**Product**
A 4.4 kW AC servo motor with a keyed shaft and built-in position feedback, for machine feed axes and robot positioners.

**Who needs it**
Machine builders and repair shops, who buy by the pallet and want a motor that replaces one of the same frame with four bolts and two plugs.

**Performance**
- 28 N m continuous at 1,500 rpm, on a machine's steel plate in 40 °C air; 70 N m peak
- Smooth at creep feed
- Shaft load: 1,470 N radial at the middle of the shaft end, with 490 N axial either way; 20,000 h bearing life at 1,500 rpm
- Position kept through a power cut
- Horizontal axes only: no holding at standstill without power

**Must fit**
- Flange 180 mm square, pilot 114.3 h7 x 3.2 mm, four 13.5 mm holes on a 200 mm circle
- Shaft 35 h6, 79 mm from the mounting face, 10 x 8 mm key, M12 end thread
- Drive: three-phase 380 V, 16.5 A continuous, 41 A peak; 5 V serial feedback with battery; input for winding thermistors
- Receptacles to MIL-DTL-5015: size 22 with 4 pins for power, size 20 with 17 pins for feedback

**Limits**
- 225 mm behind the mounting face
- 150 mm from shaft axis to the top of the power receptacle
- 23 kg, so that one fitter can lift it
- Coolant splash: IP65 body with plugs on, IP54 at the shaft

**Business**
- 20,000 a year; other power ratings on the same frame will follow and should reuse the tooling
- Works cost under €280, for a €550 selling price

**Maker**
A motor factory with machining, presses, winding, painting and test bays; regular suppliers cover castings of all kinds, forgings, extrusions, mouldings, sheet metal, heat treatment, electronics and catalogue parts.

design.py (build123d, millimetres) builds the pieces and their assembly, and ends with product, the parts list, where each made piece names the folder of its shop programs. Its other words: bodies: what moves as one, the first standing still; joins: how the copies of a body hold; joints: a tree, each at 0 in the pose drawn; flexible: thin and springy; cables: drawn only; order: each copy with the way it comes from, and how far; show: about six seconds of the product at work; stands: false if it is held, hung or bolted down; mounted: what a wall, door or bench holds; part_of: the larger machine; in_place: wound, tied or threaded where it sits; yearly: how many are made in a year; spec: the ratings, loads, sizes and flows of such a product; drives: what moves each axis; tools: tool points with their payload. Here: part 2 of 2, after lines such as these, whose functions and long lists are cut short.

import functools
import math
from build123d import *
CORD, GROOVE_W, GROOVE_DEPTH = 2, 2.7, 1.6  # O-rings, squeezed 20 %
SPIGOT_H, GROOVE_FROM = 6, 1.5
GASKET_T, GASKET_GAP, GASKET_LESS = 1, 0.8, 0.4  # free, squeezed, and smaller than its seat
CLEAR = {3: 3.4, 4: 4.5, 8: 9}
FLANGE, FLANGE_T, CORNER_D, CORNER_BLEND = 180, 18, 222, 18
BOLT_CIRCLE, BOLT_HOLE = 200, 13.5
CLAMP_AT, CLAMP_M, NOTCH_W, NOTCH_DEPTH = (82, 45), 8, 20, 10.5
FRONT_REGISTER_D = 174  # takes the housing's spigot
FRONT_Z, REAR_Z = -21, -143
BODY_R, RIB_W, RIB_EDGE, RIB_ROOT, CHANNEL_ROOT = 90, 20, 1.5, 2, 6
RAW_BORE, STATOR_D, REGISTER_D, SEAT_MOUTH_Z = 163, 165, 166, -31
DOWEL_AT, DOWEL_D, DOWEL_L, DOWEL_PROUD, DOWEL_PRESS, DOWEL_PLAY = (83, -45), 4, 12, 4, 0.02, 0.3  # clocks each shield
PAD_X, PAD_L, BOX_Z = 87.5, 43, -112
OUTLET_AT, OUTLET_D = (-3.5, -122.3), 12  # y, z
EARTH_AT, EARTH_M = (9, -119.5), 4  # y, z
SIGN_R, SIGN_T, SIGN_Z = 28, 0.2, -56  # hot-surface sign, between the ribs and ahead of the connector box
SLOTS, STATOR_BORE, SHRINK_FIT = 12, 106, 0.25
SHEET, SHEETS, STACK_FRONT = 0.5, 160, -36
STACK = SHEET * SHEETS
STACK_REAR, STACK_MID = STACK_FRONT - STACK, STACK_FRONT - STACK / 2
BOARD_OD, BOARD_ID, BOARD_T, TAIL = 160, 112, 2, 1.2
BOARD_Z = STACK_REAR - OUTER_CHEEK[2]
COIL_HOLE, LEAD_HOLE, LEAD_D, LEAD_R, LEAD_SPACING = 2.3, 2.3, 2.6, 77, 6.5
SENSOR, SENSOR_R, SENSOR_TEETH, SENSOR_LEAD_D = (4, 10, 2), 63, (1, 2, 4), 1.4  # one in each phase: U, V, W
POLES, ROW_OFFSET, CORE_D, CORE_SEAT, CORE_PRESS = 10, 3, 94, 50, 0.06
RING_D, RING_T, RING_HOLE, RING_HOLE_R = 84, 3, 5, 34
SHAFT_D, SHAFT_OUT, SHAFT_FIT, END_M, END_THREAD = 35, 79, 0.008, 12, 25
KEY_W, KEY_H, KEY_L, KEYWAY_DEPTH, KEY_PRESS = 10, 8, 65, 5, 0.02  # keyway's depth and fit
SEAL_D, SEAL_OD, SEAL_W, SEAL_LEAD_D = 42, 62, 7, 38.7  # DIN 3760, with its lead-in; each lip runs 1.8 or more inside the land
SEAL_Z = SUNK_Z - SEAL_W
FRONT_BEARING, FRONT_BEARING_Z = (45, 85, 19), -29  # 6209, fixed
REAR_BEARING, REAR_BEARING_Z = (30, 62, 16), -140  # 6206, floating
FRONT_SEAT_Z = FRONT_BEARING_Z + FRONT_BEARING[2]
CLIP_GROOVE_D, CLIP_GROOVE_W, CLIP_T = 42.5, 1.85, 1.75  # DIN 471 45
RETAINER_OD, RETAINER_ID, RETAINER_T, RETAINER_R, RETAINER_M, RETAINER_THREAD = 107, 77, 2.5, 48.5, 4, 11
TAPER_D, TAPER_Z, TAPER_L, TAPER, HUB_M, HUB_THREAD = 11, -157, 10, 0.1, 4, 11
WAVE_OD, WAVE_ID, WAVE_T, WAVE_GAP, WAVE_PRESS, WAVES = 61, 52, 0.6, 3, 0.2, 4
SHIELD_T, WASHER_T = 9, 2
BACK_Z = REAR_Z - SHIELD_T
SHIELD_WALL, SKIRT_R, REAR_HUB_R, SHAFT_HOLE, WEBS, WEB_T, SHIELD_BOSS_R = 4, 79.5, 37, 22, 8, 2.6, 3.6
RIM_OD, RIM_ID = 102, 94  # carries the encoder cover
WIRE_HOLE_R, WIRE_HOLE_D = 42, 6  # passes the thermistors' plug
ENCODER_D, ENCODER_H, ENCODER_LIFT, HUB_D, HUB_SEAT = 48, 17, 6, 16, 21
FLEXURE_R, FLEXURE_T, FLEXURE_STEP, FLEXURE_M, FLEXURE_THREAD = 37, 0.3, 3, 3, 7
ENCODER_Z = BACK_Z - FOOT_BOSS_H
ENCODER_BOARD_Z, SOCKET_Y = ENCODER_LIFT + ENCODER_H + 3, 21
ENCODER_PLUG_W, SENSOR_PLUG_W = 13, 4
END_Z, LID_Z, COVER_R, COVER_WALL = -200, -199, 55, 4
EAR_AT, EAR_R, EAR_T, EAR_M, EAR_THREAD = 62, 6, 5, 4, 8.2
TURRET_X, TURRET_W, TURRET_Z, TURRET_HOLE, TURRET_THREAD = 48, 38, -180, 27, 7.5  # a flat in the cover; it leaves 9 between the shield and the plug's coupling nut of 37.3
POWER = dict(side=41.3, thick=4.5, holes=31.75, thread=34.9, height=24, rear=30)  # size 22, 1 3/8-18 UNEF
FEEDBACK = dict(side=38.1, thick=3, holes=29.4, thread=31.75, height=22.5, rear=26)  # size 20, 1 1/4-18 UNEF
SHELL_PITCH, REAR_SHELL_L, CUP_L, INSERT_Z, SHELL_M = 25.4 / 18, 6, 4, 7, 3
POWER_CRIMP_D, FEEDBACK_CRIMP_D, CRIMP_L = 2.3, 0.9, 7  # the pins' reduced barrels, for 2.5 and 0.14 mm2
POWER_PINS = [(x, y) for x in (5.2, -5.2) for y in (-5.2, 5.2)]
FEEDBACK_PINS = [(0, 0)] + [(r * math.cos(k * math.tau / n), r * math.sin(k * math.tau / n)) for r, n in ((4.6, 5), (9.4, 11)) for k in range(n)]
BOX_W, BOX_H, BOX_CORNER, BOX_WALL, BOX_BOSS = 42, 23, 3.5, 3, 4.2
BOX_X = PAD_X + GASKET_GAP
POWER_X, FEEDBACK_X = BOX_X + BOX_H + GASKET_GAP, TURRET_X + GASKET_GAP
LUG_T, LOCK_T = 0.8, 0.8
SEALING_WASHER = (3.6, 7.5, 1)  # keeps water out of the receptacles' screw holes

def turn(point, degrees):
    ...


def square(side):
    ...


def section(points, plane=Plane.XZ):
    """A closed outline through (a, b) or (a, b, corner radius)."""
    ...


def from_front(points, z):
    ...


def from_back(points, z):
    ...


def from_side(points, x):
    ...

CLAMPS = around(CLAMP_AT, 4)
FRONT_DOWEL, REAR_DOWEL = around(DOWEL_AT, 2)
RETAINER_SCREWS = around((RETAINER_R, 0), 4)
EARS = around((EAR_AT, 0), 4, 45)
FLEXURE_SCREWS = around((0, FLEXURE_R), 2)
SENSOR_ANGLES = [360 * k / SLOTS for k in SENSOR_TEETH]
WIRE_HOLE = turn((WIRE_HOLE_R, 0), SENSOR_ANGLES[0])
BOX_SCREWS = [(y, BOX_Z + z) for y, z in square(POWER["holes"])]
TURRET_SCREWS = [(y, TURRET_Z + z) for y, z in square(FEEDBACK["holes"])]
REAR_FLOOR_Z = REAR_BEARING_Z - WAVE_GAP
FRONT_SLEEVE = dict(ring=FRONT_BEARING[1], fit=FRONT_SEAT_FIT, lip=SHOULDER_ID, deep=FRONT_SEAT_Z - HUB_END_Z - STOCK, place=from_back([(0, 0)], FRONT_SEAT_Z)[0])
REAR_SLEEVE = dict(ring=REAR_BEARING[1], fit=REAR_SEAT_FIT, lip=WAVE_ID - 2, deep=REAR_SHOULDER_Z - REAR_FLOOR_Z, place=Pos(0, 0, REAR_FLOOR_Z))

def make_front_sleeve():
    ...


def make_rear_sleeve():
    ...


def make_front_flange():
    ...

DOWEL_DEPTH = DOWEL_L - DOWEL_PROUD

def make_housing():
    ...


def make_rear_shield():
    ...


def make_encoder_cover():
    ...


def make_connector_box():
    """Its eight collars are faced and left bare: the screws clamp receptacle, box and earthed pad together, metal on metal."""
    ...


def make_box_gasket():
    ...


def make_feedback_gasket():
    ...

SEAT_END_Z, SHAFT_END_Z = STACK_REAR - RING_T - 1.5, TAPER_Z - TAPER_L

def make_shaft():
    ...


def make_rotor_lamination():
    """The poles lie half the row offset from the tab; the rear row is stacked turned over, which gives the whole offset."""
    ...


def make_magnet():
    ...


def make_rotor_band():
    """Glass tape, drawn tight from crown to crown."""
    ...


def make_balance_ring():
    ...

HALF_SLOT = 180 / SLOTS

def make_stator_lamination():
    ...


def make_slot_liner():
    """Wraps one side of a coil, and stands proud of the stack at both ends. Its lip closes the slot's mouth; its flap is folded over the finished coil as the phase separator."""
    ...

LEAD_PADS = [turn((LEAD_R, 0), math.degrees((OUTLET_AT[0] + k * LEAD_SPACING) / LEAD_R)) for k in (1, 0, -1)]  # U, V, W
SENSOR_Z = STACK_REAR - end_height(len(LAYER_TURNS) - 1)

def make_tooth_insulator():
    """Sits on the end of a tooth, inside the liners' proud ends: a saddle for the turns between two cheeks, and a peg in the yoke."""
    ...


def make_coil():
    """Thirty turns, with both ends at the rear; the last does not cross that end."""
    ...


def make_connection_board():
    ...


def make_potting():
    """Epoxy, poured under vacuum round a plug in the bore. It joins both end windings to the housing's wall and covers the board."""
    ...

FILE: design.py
def make_bearing_retainer():
    with BuildPart() as retainer:
        with BuildSketch():
            Circle(RETAINER_OD / 2)
            Circle(RETAINER_ID / 2, mode=Mode.SUBTRACT)
            with Locations(RETAINER_SCREWS):
                Circle(CLEAR[RETAINER_M] / 2, mode=Mode.SUBTRACT)
        extrude(amount=RETAINER_T)
    return retainer.part


# ---------------------------------------------------------------- Bought parts
def make_cap_screw(size, length):
    head, key = {3: (5.5, 2.5), 4: (7, 3), 8: (13, 6)}[size]
    edge, tip = size / 10, min(0.12 * size, 0.6)
    with BuildPart() as screw:
        revolve(section([(0, size), (head / 2 - edge, size), (head / 2, size - edge), (head / 2, 0), (size / 2, 0), (size / 2, tip - length), (size / 2 - tip, -length), (0, -length)]), Axis.Z)
        with BuildSketch(Plane.XY.offset(size)):
            RegularPolygon(key / 2, 6, major_radius=False)
        extrude(amount=-0.55 * size, mode=Mode.SUBTRACT)
    return screw.part


def make_button_screw(size, length):
    head, high, key, tip = 1.9 * size, 0.55 * size, 2.5, 0.12 * size
    with BuildPart() as screw:
        revolve(section([(0, high), (head / 2, high, 0.8 * high), (head / 2, 0), (size / 2, 0), (size / 2, tip - length), (size / 2 - tip, -length), (0, -length)]), Axis.Z)
        with BuildSketch(Plane.XY.offset(high)):
            RegularPolygon(key / 2, 6, major_radius=False)
        extrude(amount=-0.6 * high, mode=Mode.SUBTRACT)
    return screw.part


def make_pan_screw(size, length):
    head, high = {3: (5.6, 2.4), 4: (8, 3.1)}[size]
    tip = 0.12 * size
    with BuildPart() as screw:
        revolve(section([(0, high), (head / 2, high, 0.55 * high), (head / 2, 0), (size / 2, 0), (size / 2, tip - length), (size / 2 - tip, -length), (0, -length)]), Axis.Z)
        with BuildSketch(Plane.XY.offset(high)):
            with PolarLocations(0, 2, 0, 180):
                Rectangle(size, size / 4)
        extrude(amount=-0.55 * high, mode=Mode.SUBTRACT)
    return screw.part


def make_spring_washer():
    """Pressed flat."""
    with BuildPart() as washer:
        with BuildSketch():
            Circle(6.35)
            Circle(CLAMP_M / 2 + 0.1, mode=Mode.SUBTRACT)
            Rectangle(CLAMP_M, 0.6, align=(Align.MIN, Align.CENTER), mode=Mode.SUBTRACT)
        extrude(amount=WASHER_T)
    return washer.part


def make_sealing_washer():
    bore, outside, thick = SEALING_WASHER
    with BuildPart() as washer:
        with BuildSketch():
            Circle(outside / 2)
            Circle(bore / 2, mode=Mode.SUBTRACT)
        extrude(amount=thick)
    return washer.part


def make_dowel():
    with BuildPart() as dowel:
        Cylinder(DOWEL_D / 2, DOWEL_L, align=(Align.CENTER, Align.CENTER, Align.MIN))
        chamfer(dowel.edges().filter_by(GeomType.CIRCLE), 0.4)
    return dowel.part


def make_key():
    """Square at z = 0, the shaft's end, and round at the other end; x = 0 is the keyway's floor."""
    with BuildPart() as key:
        with BuildSketch(Plane.YZ):
            SlotOverall(2 * KEY_L, KEY_W, rotation=90)
            split(bisect_by=Plane.XZ, keep=Keep.TOP)
        extrude(amount=KEY_H)
        chamfer([e for e in key.edges().filter_by(Plane.YZ) if e.center().Z < -1], 0.6)
        with Locations(from_side([(0, -15)], KEY_H)):  # M3, for jacking the key out
            Hole(1.5)
    return key.part


def ball_track(bore, outside, width, play=0):
    with BuildPart() as track:
        with Locations((0, 0, width / 2)):
            Torus((bore + outside) / 4, 0.15 * (outside - bore) + play)
    return track.part


def make_inner_ring(bore, outside, width):
    r, land, edge = bore / 2, bore / 2 + 0.15 * (outside - bore), 1
    with BuildPart() as ring:
        revolve(section([(r, 0, edge), (land, 0), (land, width), (r, width, edge)]), Axis.Z)
        add(ball_track(bore, outside, width, 0.02), mode=Mode.SUBTRACT)
    return ring.part


def make_outer_ring(bore, outside, width):
    r, land, lip, edge, sunk = outside / 2, outside / 2 - 0.15 * (outside - bore), bore / 2 + 0.15 * (outside - bore) + 0.2, 1, 0.6
    with BuildPart() as ring:
        revolve(section([(lip, sunk), (land, sunk), (land, 0), (r, 0, edge), (r, width, edge), (land, width), (land, width - sunk), (lip, width - sunk)]), Axis.Z)
        add(ball_track(bore, outside, width))
    return ring.part


def make_circlip():
    with BuildPart() as clip:
        with BuildSketch():
            with Locations((-1, 0)):
                Circle(CLIP_GROOVE_D / 2 + 3.7)
            lugs = [turn((CLIP_GROOVE_D / 2 + 3.3, 0), a) for a in (10, -10)]
            with Locations(lugs):
                Circle(3.3)
            with Locations(lugs):
                Circle(1.25, mode=Mode.SUBTRACT)
            Circle(CLIP_GROOVE_D / 2, mode=Mode.SUBTRACT)
            Rectangle(CLIP_GROOVE_D, 3, align=(Align.MIN, Align.CENTER), mode=Mode.SUBTRACT)
        extrude(amount=CLIP_T)
    return clip.part


def make_wave_washer():
    rise, steps = WAVE_GAP + WAVE_PRESS - WAVE_T, 8
    with BuildPart() as washer:
        for wave in range(2 * WAVES):
            for step in range(steps + 1):
                phase = wave + step / steps
                upright = Plane.XZ.rotated((0, 0, 180 * phase / WAVES))
                with BuildSketch(upright):
                    with Locations(((WAVE_OD + WAVE_ID) / 4, WAVE_T / 2 + rise * (1 - math.cos(math.pi * phase)) / 2)):
                        Rectangle((WAVE_OD - WAVE_ID) / 2, WAVE_T)
            loft()
    return washer.part


def make_shaft_seal():
    """Double-lip seal with its closed, ringed face outward at z = SEAL_W."""
    r, out, w = SEAL_D / 2, SEAL_OD / 2 + 0.1, SEAL_W
    with BuildPart() as seal:
        revolve(section([(out - 0.6, 0), (out, 0.8), (out, w - 0.4), (out - 0.4, w), (out - 2.8, w), (out - 3.2, w - 0.8), (out - 5, w - 0.8), (out - 5.4, w), (r + 3.8, w),
                         (r + 3, w - 1), (r + 1.8, w - 1), (r + 0.4, w - 0.3), (r - 0.05, w - 0.8), (r + 1.2, w - 2.2), (r + 1.2, 3.6), (r - 0.15, 2.3), (r + 0.9, 1),
                         (r + 3, 1), (r + 3, w - 2.6), (out - 2, w - 2.6), (out - 2, 0)]), Axis.Z)
    return seal.part


def ring_bore(d):
    return d - 2 * CORD


def make_o_ring(d):
    with BuildPart() as ring:
        Torus((ring_bore(d) + CORD) / 2, CORD / 2)
    return ring.part


def make_receptacle(shell, pins, pin_d):
    """Shell and insert; z = 0 is the underside of the flange."""
    r, top, thick, rear = shell["thread"] / 2, shell["height"], shell["thick"], shell["rear"] / 2
    crests = [top - 1.5 - SHELL_PITCH * k for k in range(int((top - thick - 4) / SHELL_PITCH))]
    thread = [p for z in crests for p in ((r, z), (r - 0.8, z - SHELL_PITCH / 2))]
    with BuildPart() as receptacle:
        with BuildSketch():
            RectangleRounded(shell["side"], shell["side"], BOX_CORNER)
            with Locations(square(shell["holes"])):
                Circle(SHELL_M / 2 + 0.1, mode=Mode.SUBTRACT)
        extrude(amount=thick)
        chamfer(receptacle.faces().sort_by(Axis.Z)[-1].outer_wire().edges(), 0.4)
        revolve(section([(0, -REAR_SHELL_L), (rear, -REAR_SHELL_L), (rear, 1), (r - 0.8, 1), *thread[::-1], (r - 0.8, top - 0.7), (r - 1.2, top),
                         (r - 2.2, top), (r - 2.6, top - 0.4), (r - 2.6, INSERT_Z), (0, INSERT_Z)]), Axis.Z)
        with Locations((-r + 2.6, 0, INSERT_Z)):  # polarising key
            Box(2.6, 2.4, top - INSERT_Z - 2, align=(Align.CENTER, Align.CENTER, Align.MIN))
        with Locations(pins):
            Hole(pin_d / 2)
    return receptacle.part


def make_contact(pin_d, crimp_d, height):
    """A pin with its crimp barrel behind the insert."""
    r, cup, end = pin_d / 2, pin_d / 2 + 0.5, -REAR_SHELL_L - CUP_L
    with BuildPart() as contact:
        revolve(section([(0, height - 4), (r, height - 4, 0.8 * r), (r, -REAR_SHELL_L), (cup, -REAR_SHELL_L), (cup, end), (crimp_d / 2, end), (crimp_d / 2, end + CRIMP_L), (0, end + CRIMP_L)]), Axis.Z)
    return contact.part


def make_bush(hole, wall, lip, length):
    r = hole / 2
    with BuildPart() as bush:
        revolve(section([(r - wall, 1), (r + lip, 1), (r + lip, 0), (r + 0.05, 0), (r + 0.05, 0.5 - length), (r - 0.4, -length), (r - wall, -length)]), Axis.Z)
    return bush.part


LUG_REACH, LUG_RISE, LUG_ANGLE = 9, 2.2, 48


def make_earth_lug():
    with BuildPart() as lug:
        with BuildSketch():
            Circle(4)
            Rectangle(LUG_REACH - 3, 3.6, align=(Align.MAX, Align.CENTER))
            Circle(EARTH_M / 2 + 0.15, mode=Mode.SUBTRACT)
        extrude(amount=LUG_T)
        with BuildSketch(Plane.YZ.offset(-LUG_REACH)):  # crimp barrel
            with Locations((0, LUG_RISE)):
                Circle(LUG_RISE - 0.1)
                Circle(LEAD_D / 2, mode=Mode.SUBTRACT)
        extrude(amount=4.5)
    return lug.part


def make_lock_washer():
    with BuildPart() as washer:
        with BuildSketch():
            Circle(4)
            Circle(EARTH_M / 2 + 0.15, mode=Mode.SUBTRACT)
            with PolarLocations(4, 10):
                Rectangle(1.6, 0.7, mode=Mode.SUBTRACT)
        extrude(amount=LOCK_T)
    return washer.part


def make_thermistor():
    with BuildPart() as sensor:
        Box(*SENSOR, align=(Align.CENTER, Align.CENTER, Align.MIN))
        fillet(sensor.edges().filter_by(Axis.Z), 1)
    return sensor.part


def make_heat_sign():
    """A triangle, bent round the housing's wall."""
    with BuildPart() as sign:
        with BuildSketch(Plane.XY.offset(-SIGN_R)):
            Circle(BODY_R + SIGN_T)
            with Locations((BODY_R, 0)):
                Rectangle(BODY_R, 2 * SIGN_R + 2, mode=Mode.INTERSECT)
            Circle(BODY_R + 0.02, mode=Mode.SUBTRACT)
        extrude(amount=2 * SIGN_R)
        with BuildSketch(Plane.YZ):  # all that lies outside the triangle
            Rectangle(3 * SIGN_R, 3 * SIGN_R)
            RegularPolygon(SIGN_R, 3, mode=Mode.SUBTRACT)
        extrude(amount=BODY_R + 1, mode=Mode.SUBTRACT)
    return sign.part


# The encoder's z runs rearward from the two bosses on the shield.
def make_encoder_body():
    top, r, leg = ENCODER_LIFT + ENCODER_H, ENCODER_D / 2, FLEXURE_R - 7
    with BuildPart() as body:
        revolve(section([(HUB_D / 2 + 0.03, ENCODER_LIFT), (r, ENCODER_LIFT), (r, ENCODER_LIFT + 7), (r - 1, ENCODER_LIFT + 7), (r - 1, top, 1), (HUB_D / 2 + 0.03, top)]), Axis.Z)
        with BuildSketch(Plane.XY.offset(top)):  # posts for the board
            with PolarLocations(r - 5, 3, 30):
                Circle(2.2)
        extrude(amount=ENCODER_BOARD_Z - top)
        # spring plate: a free ring, with two stepped legs to the shield and, across them, two tabs to the body
        with BuildSketch(Plane.XY.offset(FLEXURE_STEP)):
            Circle(r)
            Rectangle(14, 2 * (leg + FLEXURE_T))
            Circle(r - 5, mode=Mode.SUBTRACT)
        extrude(amount=FLEXURE_T)
        with BuildSketch():
            with PolarLocations(leg + FLEXURE_T / 2, 2, 90):
                Rectangle(FLEXURE_T, 14)
        extrude(amount=FLEXURE_STEP)
        with BuildSketch(Plane.XY.offset(FLEXURE_STEP)):
            with PolarLocations(r - 1, 2):
                Rectangle(FLEXURE_T, 8)
        extrude(amount=ENCODER_LIFT - FLEXURE_STEP)
        with BuildSketch():  # slotted feet, for setting the commutation angle
            with PolarLocations(leg, 2, 90):
                Rectangle(FLEXURE_R - leg + 4.5, 14, align=(Align.MIN, Align.CENTER))
            with Locations(FLEXURE_SCREWS):
                SlotOverall(7, FLEXURE_M + 0.2, mode=Mode.SUBTRACT)
        extrude(amount=FLEXURE_T)
    return body.part


def make_encoder_hub():
    start, end, top = ENCODER_Z - TAPER_Z + 1, ENCODER_Z - SHAFT_END_Z + 1, ENCODER_LIFT + ENCODER_H + 1.5
    bore = lambda z: (TAPER_D - TAPER * (z - ENCODER_Z + TAPER_Z)) / 2
    with BuildPart() as hub:
        revolve(section([(bore(start), start), (HUB_D / 2 + 2, start), (HUB_D / 2 + 2, ENCODER_LIFT - 0.05), (HUB_D / 2, ENCODER_LIFT - 0.05), (HUB_D / 2, ENCODER_LIFT + ENCODER_H + 0.05),
                         (HUB_D / 2 + 2, ENCODER_LIFT + ENCODER_H + 0.05), (HUB_D / 2 + 2, top), (4, top), (4, HUB_SEAT),
                         (CLEAR[HUB_M] / 2, HUB_SEAT), (CLEAR[HUB_M] / 2, end), (bore(end), end)]), Axis.Z)
    return hub.part


ENCODER_SOCKET, SENSOR_SOCKET = (Rot(0, 0, angle) * Pos(0, SOCKET_Y, 4) for angle in (0, -90))


def make_encoder_board():
    """The encoder's own board with its chips and two keyed sockets; it passes the thermistors' pair on to the feedback lead."""
    with BuildPart() as board:
        with BuildSketch():
            Circle(ENCODER_D / 2 - 1)
            Circle(5, mode=Mode.SUBTRACT)
        extrude(amount=1.6)
        for at, size in (((-12.5, -1), (9, 9, 1.4)), ((9.5, 5), (5, 10, 1.6)), ((0, -13), (12, 6, 1.8)), ((13, -9), (4, 5, 1.5)), ((-12, -11), (3, 5, 1)), ((-12, 9), (3, 3, 1.1))):
            with Locations((*at, 1.6)):
                Box(*size, align=(Align.CENTER, Align.CENTER, Align.MIN))
        for place, width in ((ENCODER_SOCKET, ENCODER_PLUG_W), (SENSOR_SOCKET, SENSOR_PLUG_W)):
            with Locations(place * Pos(0, 0, -2.4)):
                Box(width + 2, 7, 5, align=(Align.CENTER, Align.MAX, Align.MIN))
            with Locations(place):
                add(make_plug(width, 0.05), mode=Mode.SUBTRACT)
    return board.part


def make_plug(width, play=0):
    """Its rib lets it in one way only; y = 0 is the socket's mouth."""
    with BuildPart() as plug:
        with BuildSketch(Plane.XZ.offset(-3)):
            Rectangle(width + 2 * play, 3.2 + 2 * play)
            with Locations((width / 4, 1.6)):
                Rectangle(1.2 + 2 * play, 1 + 2 * play)
        extrude(amount=8)
    return plug.part


# ---------------------------------------------------------------- Assembly
MOTOR = Location((0, 0, FLANGE / 2), (90, 0, 0))
ENCODER = MOTOR * from_back([(0, 0)], ENCODER_Z)[0]
PLUG_PLACE, SENSOR_PLUG_PLACE = (ENCODER * Pos(0, 0, ENCODER_BOARD_Z) * socket for socket in (ENCODER_SOCKET, SENSOR_SOCKET))
POWER_PLACE, FEEDBACK_PLACE = MOTOR * from_side([(0, BOX_Z)], POWER_X)[0], MOTOR * from_side([(0, TURRET_Z)], FEEDBACK_X)[0]
LUG_PLACE = MOTOR * from_side([EARTH_AT], PAD_X)[0] * Rot(0, 0, LUG_ANGLE)
TEETH = [MOTOR * Rot(0, 0, 2 * HALF_SLOT * k) for k in range(SLOTS)]
ROWS = [MOTOR * Pos(0, 0, STACK_MID), MOTOR * Pos(0, 0, STACK_MID) * Rot(180, 0, 0)]
SENSORS = [MOTOR * Rot(0, 0, angle) * Pos(SENSOR_R, 0, SENSOR_Z - SENSOR[2]) for angle in SENSOR_ANGLES]
GROOVE_MID = GROOVE_FROM + GROOVE_W / 2
POWER_TOP, FEEDBACK_TOP = POWER_X + POWER["thick"], FEEDBACK_X + FEEDBACK["thick"]
SQUEEZE = (GASKET_T - GASKET_GAP) / 2

if __name__ == "__main__":
    stator_lamination, rotor_lamination, liner, insulator, coil = make_stator_lamination(), make_rotor_lamination(), make_slot_liner(), make_tooth_insulator(), make_coil()
    magnet, band, balance_ring, box_gasket, dowel = make_magnet(), make_rotor_band(), make_balance_ring(), make_box_gasket(), make_dowel()
    front_screw, rear_screw, retainer_screw, cover_screw = make_cap_screw(CLAMP_M, 30), make_cap_screw(CLAMP_M, 30), make_button_screw(RETAINER_M, 12), make_cap_screw(EAR_M, 12)
    flexure_screw, box_screw, feedback_screw = make_cap_screw(FLEXURE_M, 6), make_pan_screw(SHELL_M, 35), make_pan_screw(SHELL_M, 10)
    spring_washer, power_contact, feedback_contact = make_spring_washer(), make_contact(3.6, POWER_CRIMP_D, POWER["height"]), make_contact(1.6, FEEDBACK_CRIMP_D, FEEDBACK["height"])
    sealing_washer, thermistor = make_sealing_washer(), make_thermistor()
    assembly = Compound(children=[
        MOTOR * make_housing(),  # Housing-1
        MOTOR * make_front_flange(),  # Front flange-1
        MOTOR * make_rear_shield(),  # Rear shield-1
        MOTOR * FRONT_SLEEVE["place"] * make_front_sleeve(),  # Front sleeve-1
        MOTOR * REAR_SLEEVE["place"] * make_rear_sleeve(),  # Rear sleeve-1
        MOTOR * make_encoder_cover(),  # Encoder cover-1
        *[MOTOR * p * front_screw for p in from_front(CLAMPS, -NOTCH_DEPTH)],  # Front screw
        *[MOTOR * p * spring_washer for p in from_back(CLAMPS, BACK_Z)],  # Spring washer
        *[MOTOR * p * rear_screw for p in from_back(CLAMPS, BACK_Z - WASHER_T)],  # Rear screw
        *[MOTOR * p * cover_screw for p in from_back(EARS, BACK_Z - EAR_T)],  # Cover screw
        *[MOTOR * Pos(*p, z) * dowel for p, z in ((FRONT_DOWEL, FRONT_Z - DOWEL_DEPTH), (REAR_DOWEL, REAR_Z - DOWEL_PROUD))],  # Dowel
        MOTOR * Pos(0, 0, FRONT_Z + GROOVE_MID) * make_o_ring(FRONT_REGISTER_D),  # Flange O-ring-1
        MOTOR * Pos(0, 0, REAR_Z + GROOVE_MID) * make_o_ring(REGISTER_D),  # Body O-ring-1
        MOTOR * Pos(0, 0, BACK_Z - GROOVE_MID) * make_o_ring(RIM_OD),  # Cover O-ring-1
        *[MOTOR * Pos(0, 0, STACK_REAR + SHEET * k) * stator_lamination for k in range(SHEETS)],  # Stator lamination
        *[tooth * p * liner for p in from_front([(0, 0)], STACK_MID) + from_back([(0, 0)], STACK_MID) for tooth in TEETH],  # Slot liner
        *[tooth * p * insulator for p in from_front([(0, 0)], STACK_FRONT) + from_back([(0, 0)], STACK_REAR) for tooth in TEETH],  # Tooth insulator
        *[tooth * Pos(0, 0, STACK_MID) * coil for tooth in TEETH],  # Coil
        MOTOR * Pos(0, 0, BOARD_Z - BOARD_T) * make_connection_board(),  # Connection board-1
        *[place * thermistor for place in SENSORS],  # Thermistor
        MOTOR * make_potting(),  # Potting-1
        MOTOR * make_shaft(),  # Shaft-1
        MOTOR * Pos(SHAFT_D / 2 - KEYWAY_DEPTH, 0, SHAFT_OUT) * make_key(),  # Key-1
        *[MOTOR * Pos(0, 0, z) * balance_ring for z in (STACK_FRONT, STACK_REAR - RING_T)],  # Balance ring
        *[ROWS[0] * Pos(0, 0, STACK / 2 - SHEET * (k + 1)) * rotor_lamination for k in range(SHEETS // 2)],  # Rotor lamination
        *[ROWS[1] * Pos(0, 0, SHEET * k) * rotor_lamination for k in range(SHEETS // 2)],  # Rotor lamination
        *[row * Rot(0, 0, ROW_OFFSET / 2 + 360 * k / POLES) * magnet for row in ROWS for k in range(POLES)],  # Magnet
        *[row * Rot(0, 0, ROW_OFFSET / 2) * band for row in ROWS],  # Rotor band
        MOTOR * Pos(0, 0, FRONT_BEARING_Z) * make_outer_ring(*FRONT_BEARING),  # Front bearing outer ring-1
        MOTOR * Pos(0, 0, FRONT_BEARING_Z) * make_inner_ring(*FRONT_BEARING),  # Front bearing inner ring-1
        MOTOR * Pos(0, 0, REAR_BEARING_Z) * make_outer_ring(*REAR_BEARING),  # Rear bearing outer ring-1
        MOTOR * Pos(0, 0, REAR_BEARING_Z) * make_inner_ring(*REAR_BEARING),  # Rear bearing inner ring-1
        MOTOR * Pos(0, 0, FRONT_BEARING_Z - RETAINER_T) * make_bearing_retainer(),  # Bearing retainer-1
        *[MOTOR * p * retainer_screw for p in from_back(RETAINER_SCREWS, FRONT_BEARING_Z - RETAINER_T)],  # Retainer screw
        MOTOR * Pos(0, 0, FRONT_SEAT_Z) * make_circlip(),  # Circlip-1
        MOTOR * Pos(0, 0, REAR_FLOOR_Z) * make_wave_washer(),  # Wave washer-1
        MOTOR * Pos(0, 0, SEAL_Z) * make_shaft_seal(),  # Shaft seal-1
        ENCODER * make_encoder_body(),  # Encoder body-1
        ENCODER * make_encoder_hub(),  # Encoder hub-1
        ENCODER * Pos(0, 0, ENCODER_BOARD_Z) * make_encoder_board(),  # Encoder board-1
        PLUG_PLACE * make_plug(ENCODER_PLUG_W),  # Encoder plug-1
        SENSOR_PLUG_PLACE * make_plug(SENSOR_PLUG_W),  # Sensor plug-1
        ENCODER * Pos(0, 0, HUB_SEAT) * make_cap_screw(HUB_M, 16),  # Encoder bolt-1
        *[ENCODER * p * flexure_screw for p in from_front(FLEXURE_SCREWS, FLEXURE_T)],  # Encoder screw
        FEEDBACK_PLACE * Pos(0, 0, SQUEEZE - GASKET_T) * make_feedback_gasket(),  # Feedback gasket-1
        FEEDBACK_PLACE * make_receptacle(FEEDBACK, FEEDBACK_PINS, 1.6),  # Feedback receptacle-1
        *[FEEDBACK_PLACE * Pos(*p) * feedback_contact for p in FEEDBACK_PINS],  # Feedback contact
        *[MOTOR * p * sealing_washer for p in from_side(TURRET_SCREWS, FEEDBACK_TOP) + from_side(BOX_SCREWS, POWER_TOP)],  # Sealing washer
        *[MOTOR * p * feedback_screw for p in from_side(TURRET_SCREWS, FEEDBACK_TOP + SEALING_WASHER[2])],  # Feedback screw
        MOTOR * from_side([OUTLET_AT], PAD_X)[0] * make_bush(OUTLET_D, 0.8, 1, 7),  # Lead bush-1
        MOTOR * from_back([WIRE_HOLE], BACK_Z)[0] * make_bush(WIRE_HOLE_D, 2.2, 0.6, SHIELD_WALL),  # Sensor bush-1
        LUG_PLACE * make_earth_lug(),  # Earth lug-1
        MOTOR * from_side([EARTH_AT], PAD_X + LUG_T)[0] * make_lock_washer(),  # Lock washer-1
        MOTOR * from_side([EARTH_AT], PAD_X + LUG_T + LOCK_T)[0] * make_pan_screw(EARTH_M, 8),  # Earth screw-1
        *[MOTOR * from_side([(0, BOX_Z)], x - SQUEEZE)[0] * box_gasket for x in (PAD_X, BOX_X + BOX_H)],  # Box gasket
        MOTOR * from_side([(0, BOX_Z)], BOX_X)[0] * make_connector_box(),  # Connector box-1
        POWER_PLACE * make_receptacle(POWER, POWER_PINS, 3.6),  # Power receptacle-1
        *[POWER_PLACE * Pos(*p) * power_contact for p in POWER_PINS],  # Power contact
        *[MOTOR * p * box_screw for p in from_side(BOX_SCREWS, POWER_TOP + SEALING_WASHER[2])],  # Box screw
        MOTOR * Pos(0, 0, SIGN_Z) * make_heat_sign(),  # Heat sign-1
    ])


def at(x, y, z, place=MOTOR):
    return [round(v, 3) for v in (place * Pos(x, y, z)).position]


def way(x, y, z, place=MOTOR):
    return [round(v, 3) for v in (Vector(at(x, y, z, place)) - place.position).normalized()]


def through(point, heading, place=MOTOR):
    return ["frame", at(*point, place), way(*heading, place)]


def cup(pin, place, heading=(0, 0, 1)):
    return through((*pin, -REAR_SHELL_L - CUP_L), heading, place)


def copies(name, count, first=1):
    return [f"{name}-{k}" for k in range(first, first + count)]


def put(names, heading, travel):
    return {"put": [names] if isinstance(names, str) else names, "from": way(*heading), "travel": travel}


def phase_lead(pad, aside, pin, heading, colour):
    return {"d": LEAD_D, "finish": colour + " plastic", "through": [
        through((*pad, BOARD_Z), (0, 0, 1)), through((PAD_X - 2, OUTLET_AT[0] + aside, OUTLET_AT[1]), heading), cup(pin, POWER_PLACE)]}


def sensor_link(first, second):
    """From one thermistor to the next, under the board."""
    middle, level = (SENSOR_ANGLES[first] + SENSOR_ANGLES[second]) / 2, SENSOR[2] / 2
    return {"d": SENSOR_LEAD_D, "finish": "yellow plastic", "through": [
        through((0, SENSOR[1] / 2, level), (0, 1, 0), SENSORS[first]), through(turn((SENSOR_R, 0, SENSOR_Z - level), middle), turn((0, 1, 0), middle)),
        through((0, -SENSOR[1] / 2, level), (0, 1, 0), SENSORS[second])]}


FRONT, BACK, SIDE = (0, 0, 1), (0, 0, -1), (1, 0, 0)
STATOR_SHEETS, ROTOR_SHEETS = copies("Stator lamination", SHEETS), copies("Rotor lamination", SHEETS)
COILS, LINERS, INSULATORS, MAGNETS = copies("Coil", SLOTS), copies("Slot liner", 2 * SLOTS), copies("Tooth insulator", 2 * SLOTS), copies("Magnet", 2 * POLES)
ROW_SHEETS = [ROTOR_SHEETS[:SHEETS // 2], ROTOR_SHEETS[SHEETS // 2:]]  # each from front to rear
THERMISTORS = copies("Thermistor", len(SENSORS))
BLACK, STEEL_SCREW = "#2e3036 paint", "blackened steel"
FRONT_BALLS = "deep-groove ball bearing 6209-2RS C3, 45 x 85 x 19"
REAR_BALLS = "deep-groove ball bearing 6206-2RS C3, 30 x 62 x 16"
ENCODER_UNIT = "optical absolute encoder, 23 bit multi-turn, 5 V 0.15 A, 48 mm, taper hub, for 105 C"
POWER_UNIT = "receptacle MIL-DTL-5015 22-22P, short 3102 shell, 4 snap-in crimp pins of size 8, barrels reduced for 2.5 mm2, 500 V 46 A, conductive black zinc-nickel shell"
FEEDBACK_UNIT = "receptacle MIL-DTL-5015 20-29P, short 3102 shell, 17 snap-in crimp pins of size 16, barrels reduced for 0.14 mm2, 13 A"

product = {
    "name": "AC servo motor, 180 mm flange, 4.4 kW",
    "yearly": 20000,
    "part_of": "machine feed axis",
    "stands": False,
    "mounted": ["Front flange-1"],
    "pieces": {
        "Housing": {"folder": "housing", "material": "aluminium 6063-T6", "finish": BLACK},
        "Front flange": {"folder": "front_flange", "material": "aluminium A380", "finish": "#444852 paint"},
        "Rear shield": {"folder": "rear_shield", "material": "aluminium A380", "finish": BLACK},
        "Front sleeve": {"folder": "front_sleeve", "material": "structural steel S355", "finish": "steel"},
        "Rear sleeve": {"folder": "rear_sleeve", "material": "structural steel S355", "finish": "steel"},
        "Encoder cover": {"folder": "encoder_cover", "material": "aluminium A380", "finish": BLACK},
        "Connector box": {"folder": "connector_box", "material": "aluminium A380", "finish": BLACK},
        "Shaft": {"folder": "shaft", "material": "steel C45", "finish": "steel"},
        "Stator lamination": {"folder": "stator_lamination", "material": "electrical steel M400-50A", "finish": "steel"},
        "Rotor lamination": {"folder": "rotor_lamination", "material": "electrical steel M400-50A", "finish": "steel"},
        "Balance ring": {"folder": "balance_ring", "material": "steel DC01", "finish": "steel"},
        "Bearing retainer": {"folder": "bearing_retainer", "material": "steel DC01", "finish": "zinc steel"},
        "Tooth insulator": {"folder": "tooth_insulator", "material": "PA6-GF30 V0", "finish": "#e8dfc0 plastic"},
        "Connection board": {"folder": "connection_board", "material": "FR4", "finish": "green plastic"},
        "Box gasket": {"folder": "box_gasket", "material": "rubber NBR", "finish": "black rubber"},
        "Feedback gasket": {"folder": "feedback_gasket", "material": "rubber NBR", "finish": "black rubber"},
        # Only the wire is bought: the maker winds each coil on its tooth
        "Coil": {"bought": "enamelled copper winding wire 1.9 mm, IEC 60317-13 class 200, 7.1 m", "material": "copper", "finish": "copper", "grams": 180},
        "Slot liner": {"bought": "aramid slot insulation paper 0.25 x 51 x 86, class H, creased", "finish": "#f0ecdc plastic", "grams": 1.1, "flexible": True},
        "Potting": {"bought": "epoxy potting resin, mineral-filled, 1 W/m K, class F", "finish": "#d9d6cc plastic", "grams": 700},
        "Magnet": {"bought": "sintered NdFeB arc magnet N38SH, 26 x 40 x 5, nickel-plated", "finish": "nickel", "grams": 32},
        "Rotor band": {"bought": "glass-fibre banding tape, epoxy-impregnated, class H", "finish": "#cdbd84 plastic", "grams": 9, "flexible": True},
        "Thermistor": {"bought": "PTC winding thermistor, one bead of a triplet DIN 44082, 140 C, sleeved for 4 kV", "finish": "blue plastic", "grams": 0.2},
        "Front bearing outer ring": {"bought": FRONT_BALLS, "finish": "steel", "grams": 280},
        "Front bearing inner ring": {"bought": FRONT_BALLS, "finish": "steel", "grams": 130},
        "Rear bearing outer ring": {"bought": REAR_BALLS, "finish": "steel", "grams": 135},
        "Rear bearing inner ring": {"bought": REAR_BALLS, "finish": "steel", "grams": 65},
        "Circlip": {"bought": "circlip DIN 471 45 x 1.75", "material": "spring steel", "finish": STEEL_SCREW, "grams": 8, "flexible": True},
        "Wave washer": {"bought": "wave washer 52 x 61 x 0.6, free height 5, bearing preload 170 N at 3", "material": "spring steel", "finish": STEEL_SCREW, "grams": 3, "flexible": True},
        "Shaft seal": {"bought": "rotary shaft lip seal DIN 3760 AS 42 x 62 x 7", "material": "rubber FKM", "finish": "#c4c5c4 rubber", "grams": 22},
        "Flange O-ring": {"bought": f"ORING {ring_bore(FRONT_REGISTER_D)}x{CORD}", "material": "rubber FKM"},
        "Body O-ring": {"bought": f"ORING {ring_bore(REGISTER_D)}x{CORD}", "material": "rubber FKM"},
        "Cover O-ring": {"bought": f"ORING {ring_bore(RIM_OD)}x{CORD}", "material": "rubber FKM"},
        "Key": {"bought": "parallel key DIN 6885 AB 10 x 8 x 65", "material": "steel C45", "finish": "steel", "grams": 40},
        "Encoder body": {"bought": ENCODER_UNIT, "finish": "aluminium", "grams": 60},
        "Encoder hub": {"bought": ENCODER_UNIT, "finish": "brass", "grams": 27},
        "Encoder board": {"bought": ENCODER_UNIT, "finish": "green plastic", "grams": 8},
        "Encoder plug": {"bought": "keyed crimp plug, 8 ways, 1.5 mm pitch", "finish": "white plastic", "grams": 1},
        "Sensor plug": {"bought": "keyed crimp plug, 2 ways, 1.5 mm pitch", "finish": "white plastic", "grams": 0.2},
        "Power receptacle": {"bought": POWER_UNIT, "finish": "#2a2a2e paint", "grams": 40},

        "Power contact": {"bought": POWER_UNIT, "material": "brass C360", "finish": "silver", "grams": 3},
        "Feedback receptacle": {"bought": FEEDBACK_UNIT, "finish": "#2a2a2e paint", "grams": 26},
        "Feedback contact": {"bought": FEEDBACK_UNIT, "material": "brass C360", "finish": "gold", "grams": 0.5},
        "Heat sign": {"bought": "hot-surface warning sign ISO 7010 W017, 48 mm triangle, self-adhesive polyester, for 150 C", "finish": "yellow plastic", "grams": 0.3, "flexible": True},
        "Lead bush": {"bought": "push-in grommet 12 x 10.4", "material": "silicone", "finish": "black rubber", "grams": 0.3},
        "Sensor bush": {"bought": "split push-in grommet 6 x 1.6", "material": "silicone", "finish": "black rubber", "grams": 0.2},
        "Earth lug": {"bought": "earth ring terminal DIN 46234 M4, 2.5 mm2", "material": "copper", "finish": "tin", "grams": 0.7},
        "Lock washer": {"bought": "serrated lock washer DIN 6798 A M4", "material": "spring steel", "finish": "zinc steel", "grams": 0.2},
        "Spring washer": {"bought": "spring lock washer DIN 7980 M8", "material": "spring steel", "finish": "#55565a steel", "grams": 1.1},
        "Sealing washer": {"bought": "bonded sealing washer M3, 3.6 x 7.5 x 1, NBR lip", "finish": "zinc steel", "grams": 0.2},
        "Dowel": {"bought": f"ISO2338 {DOWEL_D}x{DOWEL_L}"},
        "Front screw": {"bought": "ISO4762 M8x30", "finish": "#55565a steel"},
        "Rear screw": {"bought": "ISO4762 M8x30", "finish": "#55565a steel"},
        "Cover screw": {"bought": "ISO4762 M4x12", "finish": STEEL_SCREW},
        "Retainer screw": {"bought": "ISO7380 M4x12"},
        "Encoder bolt": {"bought": "ISO4762 M4x16"},
        "Encoder screw": {"bought": "ISO4762 M3x6"},
        "Earth screw": {"bought": "ISO7045 M4x8"},
        "Box screw": {"bought": "ISO7045 M3x35", "finish": "black zinc steel"},
        "Feedback screw": {"bought": "ISO7045 M3x10", "finish": "black zinc steel"},
    },
    "bodies": {
        "frame": ["Housing-1"],
        "rotor": ["Shaft-1", "Key-1", "Circlip-1", "Front bearing inner ring-1", "Rear bearing inner ring-1", "Encoder hub-1", "Encoder bolt-1",
                  *copies("Balance ring", 2), *copies("Rotor band", 2), *ROTOR_SHEETS, *MAGNETS],
    },
    # Screws without a spring or lock washer go in with thread-locking compound, which is not listed
    "joins": [
        ["Front flange-1", "Front sleeve-1", "overmould"], ["Rear shield-1", "Rear sleeve-1", "overmould"],
        *[[a, b, "glue"] for stack in (STATOR_SHEETS, *ROW_SHEETS) for a, b in zip(stack, stack[1:])],  # their bonding varnish is baked
        # The laser weld that closes the stator's open joint is not listed
        *[[sheet, "Housing-1", "press"] for sheet in STATOR_SHEETS],
        *[[piece, "Shaft-1", "press"] for piece in ROTOR_SHEETS + copies("Balance ring", 2) + ["Front bearing inner ring-1", "Rear bearing inner ring-1"]],
        ["Key-1", "Shaft-1", "press"],  # tight on its two flanks only
        *[[name, ROTOR_SHEETS[SHEETS // 4 + SHEETS // 2 * (k // POLES)], "glue"] for k, name in enumerate(MAGNETS)],
        *[[f"Rotor band-{1 + k // POLES}", name, "glue"] for k, name in enumerate(MAGNETS)],
        *[[COILS[k % SLOTS], name, "tie"] for k, name in enumerate(INSULATORS)],
        *[[name, "Connection board-1", "solder"] for name in COILS],
        *[[name, COILS[tooth], "glue"] for name, tooth in zip(THERMISTORS, SENSOR_TEETH)],
        ["Potting-1", "Housing-1", "glue"], ["Potting-1", "Connection board-1", "glue"],
        # Each plug is held by its contacts and a friction ramp
        ["Encoder plug-1", "Encoder board-1", "press"], ["Sensor plug-1", "Encoder board-1", "press"],
        ["Shaft seal-1", "Front flange-1", "press"], ["Lead bush-1", "Housing-1", "press"], ["Sensor bush-1", "Rear shield-1", "press"],
        *[[name, "Housing-1", "press"] for name in copies("Dowel", 2)],
        ["Heat sign-1", "Housing-1", "glue"],
    ],
    "joints": [{"name": "shaft", "type": "hinge", "on": "frame", "moves": "rotor", "at": at(0, 0, 0), "axis": way(*FRONT)}],
    # 120 turns a phase on 1.7 mWb a pole give 121 V per 1,000 rpm cold; with the magnets at 100 C, 30 N m at 16.5 A and 70 N m at 41 A.
    "drives": [{"joint": "shaft", "by": ["Coil-1", "Magnet-1"], "rated": 28, "peak": 70, "speed": 9000, "brake": False}],
    "tools": [{"on": "Shaft-1", "at": at(0, 0, SHAFT_OUT / 2), "payload_kg": 150}],
    # Power: 3 x 380 V, 16.5 A rated and 41 A peak, from the drive in the cabinet, which also gives the fuses, overload protection, safe torque off and the stop circuit.
    #   Power receptacle (46 A) -> red U, white V, blue W leads (2.5 mm2 ETFE) -> connection board -> four coils in series a phase -> star point on the board.
    #   Earth pin -> green lead (2.5 mm2) -> ring lug under its own screw on the housing's bare pad -> the box's bare collars -> the receptacle's conductive shell.
    # Encoder: 5 V, 0.15 A from the drive and 3.6 V from its battery. Feedback receptacle -> eight-core lead (0.14 mm2: supply, serial, battery and thermistor pairs) -> encoder plug.
    # Thermistors: 2.5 V, 1 mA from the drive's sensor input. Encoder board -> sensor plug -> twin lead through the rear shield -> three beads in series, one on each phase.
    # There is no brake and no fan.
    # Every lead is crimped at the bench, to a plug or to a pin that clicks into its receptacle and is freed again with the standard's tool.
    "cables": [
        phase_lead(LEAD_PADS[0], 3.3, POWER_PINS[1], (1, -0.1, 0.1), "red"),
        phase_lead(LEAD_PADS[1], 0, POWER_PINS[3], (1, 0, 0.3), "white"),
        phase_lead(LEAD_PADS[2], -3.3, POWER_PINS[0], (1, 0.15, 0.1), "blue"),
        {"d": LEAD_D, "finish": "green plastic", "through": [through((-LUG_REACH, 0, LUG_RISE), (-1, 0, 0), LUG_PLACE), cup(POWER_PINS[2], POWER_PLACE)]},
        {"d": 3, "finish": "grey plastic", "through": [  # its loop lets the cover stand clear while the plug goes in
            through((0, 3, 0), (0, 1, 0), PLUG_PLACE), through((-12, -36, TURRET_Z - 4), (-1, 0, 0.2)), through((-23, -34, TURRET_Z + 8), (0, 0, 1)),
            through((-10, -38, TURRET_Z + 17), (1, -0.2, 0)), through((19, -31, TURRET_Z + 7), (0.7, 0.6, -0.3)), through((28, -12, TURRET_Z + 2), (0.2, 1, -0.1)),
            cup(FEEDBACK_PINS[0], FEEDBACK_PLACE)]},
        sensor_link(0, 1), sensor_link(1, 2),
        {"d": SENSOR_LEAD_D, "finish": "yellow plastic", "through": [
            through((-SENSOR[0] / 2, 0, SENSOR[2] / 2), (-1, 0, 0), SENSORS[0]), through((WIRE_HOLE_R + 8 - SENSOR_R, 0, SENSOR[2] / 2), (-1, 0, 0), SENSORS[0]),
            through((*WIRE_HOLE, BOARD_Z - 7), BACK), through((*WIRE_HOLE, BACK_Z - 3), BACK), through((34, 12, TURRET_Z + 4), (-0.1, -0.7, -1)),
            through((0, 3, 0), (0, -1, 0), SENSOR_PLUG_PLACE)]},
    ],
    "order": [
        {"put": ["Housing-1"]},
        {"group": "stator", "steps": [
            {"put": STATOR_SHEETS[:1]},
            *[put(sheet, FRONT, 5) for sheet in STATOR_SHEETS[1:]],
            put(LINERS[:SLOTS], FRONT, STACK + 10), put(LINERS[SLOTS:], FRONT, STACK + 10), put(INSULATORS[:SLOTS], FRONT, 10), put(INSULATORS[SLOTS:], BACK, 10),
            {"put": COILS, "in_place": "wound"}]},
        put("@stator", FRONT, 125),  # into the heated housing, with no board or leads on it yet
        put("Lead bush-1", SIDE, 15), put(THERMISTORS, BACK, 20),
        put("Connection board-1", BACK, 20),
        {"put": ["Potting-1"], "in_place": "poured"},
        put("Dowel-1", FRONT, 20), put("Dowel-2", BACK, 15), put("Flange O-ring-1", FRONT, 15),
        {"group": "front", "steps": [
            {"put": ["Front sleeve-1"]}, put("Front flange-1", FRONT, 30),  # cast round it
            put(["Front bearing outer ring-1", "Front bearing inner ring-1"], BACK, 30), put("Bearing retainer-1", BACK, 10), put(copies("Retainer screw", 4), BACK, 20),
            {"group": "rotor", "steps": [
                {"put": ["Shaft-1"]},
                put("Balance ring-1", BACK, 140),
                *[step for name, row in zip(("front row", "rear row"), ROW_SHEETS) for step in (  # each row is stacked and baked, then pressed on as one
                    {"group": name, "steps": [{"put": row[:1]}, *[put(sheet, BACK, 5) for sheet in row[1:]]]}, put("@" + name, BACK, 140))],
                put("Balance ring-2", BACK, 55),
                *[put(name, turn(SIDE, (ROW_OFFSET / 2 + 360 * k / POLES) * (1 if k < POLES else -1)), 15) for k, name in enumerate(MAGNETS)],
                *[{"put": [name], "in_place": "wound"} for name in copies("Rotor band", 2)],
                put(["Rear bearing outer ring-1", "Rear bearing inner ring-1"], BACK, 50)]},
            put("@rotor", BACK, 120),  # a sleeve through the seal's seat backs the inner ring
            put("Circlip-1", FRONT, 95), put("Shaft seal-1", FRONT, 90)]},
        put("@front", FRONT, 150), put(copies("Front screw", 4), FRONT, 45),
        {"group": "rear", "steps": [
            {"put": ["Rear sleeve-1"]}, put("Rear shield-1", BACK, 30),  # cast round it
            put("Body O-ring-1", FRONT, 25), put("Cover O-ring-1", BACK, 15), put("Wave washer-1", FRONT, 25)]},
        put("@rear", BACK, 50),  # the thermistors' plug goes through its hole first
        put(copies("Spring washer", 4), BACK, 10), put(copies("Rear screw", 4), BACK, 35), put("Sensor bush-1", BACK, 15),
        put(["Encoder body-1", "Encoder hub-1", "Encoder board-1"], BACK, 20), put("Encoder bolt-1", BACK, 30), put(copies("Encoder screw", 2), BACK, 35),
        {"group": "cover", "steps": [  # the receptacle comes with its lead and plug
            {"put": ["Encoder cover-1"]},
            put("Feedback gasket-1", SIDE, 10), put(["Feedback receptacle-1", *copies("Feedback contact", len(FEEDBACK_PINS))], SIDE, 20),
            put(copies("Sealing washer", 4), SIDE, 25), put(copies("Feedback screw", 4), SIDE, 30)]},
        put("Sensor plug-1", SIDE, 10), put("Encoder plug-1", (0, -1, 0), 10), put("@cover", BACK, 50), put(copies("Cover screw", 4), BACK, 55),
        put("Earth lug-1", SIDE, 10), put("Lock washer-1", SIDE, 10), put("Earth screw-1", SIDE, 15),
        put("Box gasket-1", SIDE, 15), put("Connector box-1", SIDE, 15), put("Box gasket-2", SIDE, 10),
        put(["Power receptacle-1", *copies("Power contact", len(POWER_PINS))], SIDE, 20),
        put(copies("Sealing washer", 4, 5), SIDE, 25), put(copies("Box screw", 4), SIDE, 60),
        put("Heat sign-1", SIDE, 15),
        put("Key-1", SIDE, 15),
    ],
    "show": [{"move": {"shaft": 360}, "seconds": 1.5}, {"move": {"shaft": 270}, "seconds": 0.6}, {"move": {"shaft": 180}, "seconds": 0.6},
             {"move": {"shaft": -180}, "seconds": 1.3}, {"move": {"shaft": 720}, "seconds": 2, "steady": True}],
    "spec": {
        "grams": 20000,
        "size": [None, SHAFT_OUT - END_Z, FLANGE],
        "volts": 380, "watts": 4400, "ip": 65,  # the watts are those at the shaft; the body is IP65 with its plugs on, the shaft's seal IP54
        "mates": [["Front flange-1", f"PCD {BOLT_CIRCLE}"], ["Shaft-1", f"M{END_M}"]],
        "loads": [{"on": "Shaft-1", "newtons": 1470, "way": [0, 0, -1], "at": at(0, 0, SHAFT_OUT / 2)},
                  {"on": "Shaft-1", "newtons": 490, "way": way(*BACK), "at": at(0, 0, SHAFT_OUT)}, {"joint": "shaft", "newton_metres": 70}],
    },
}
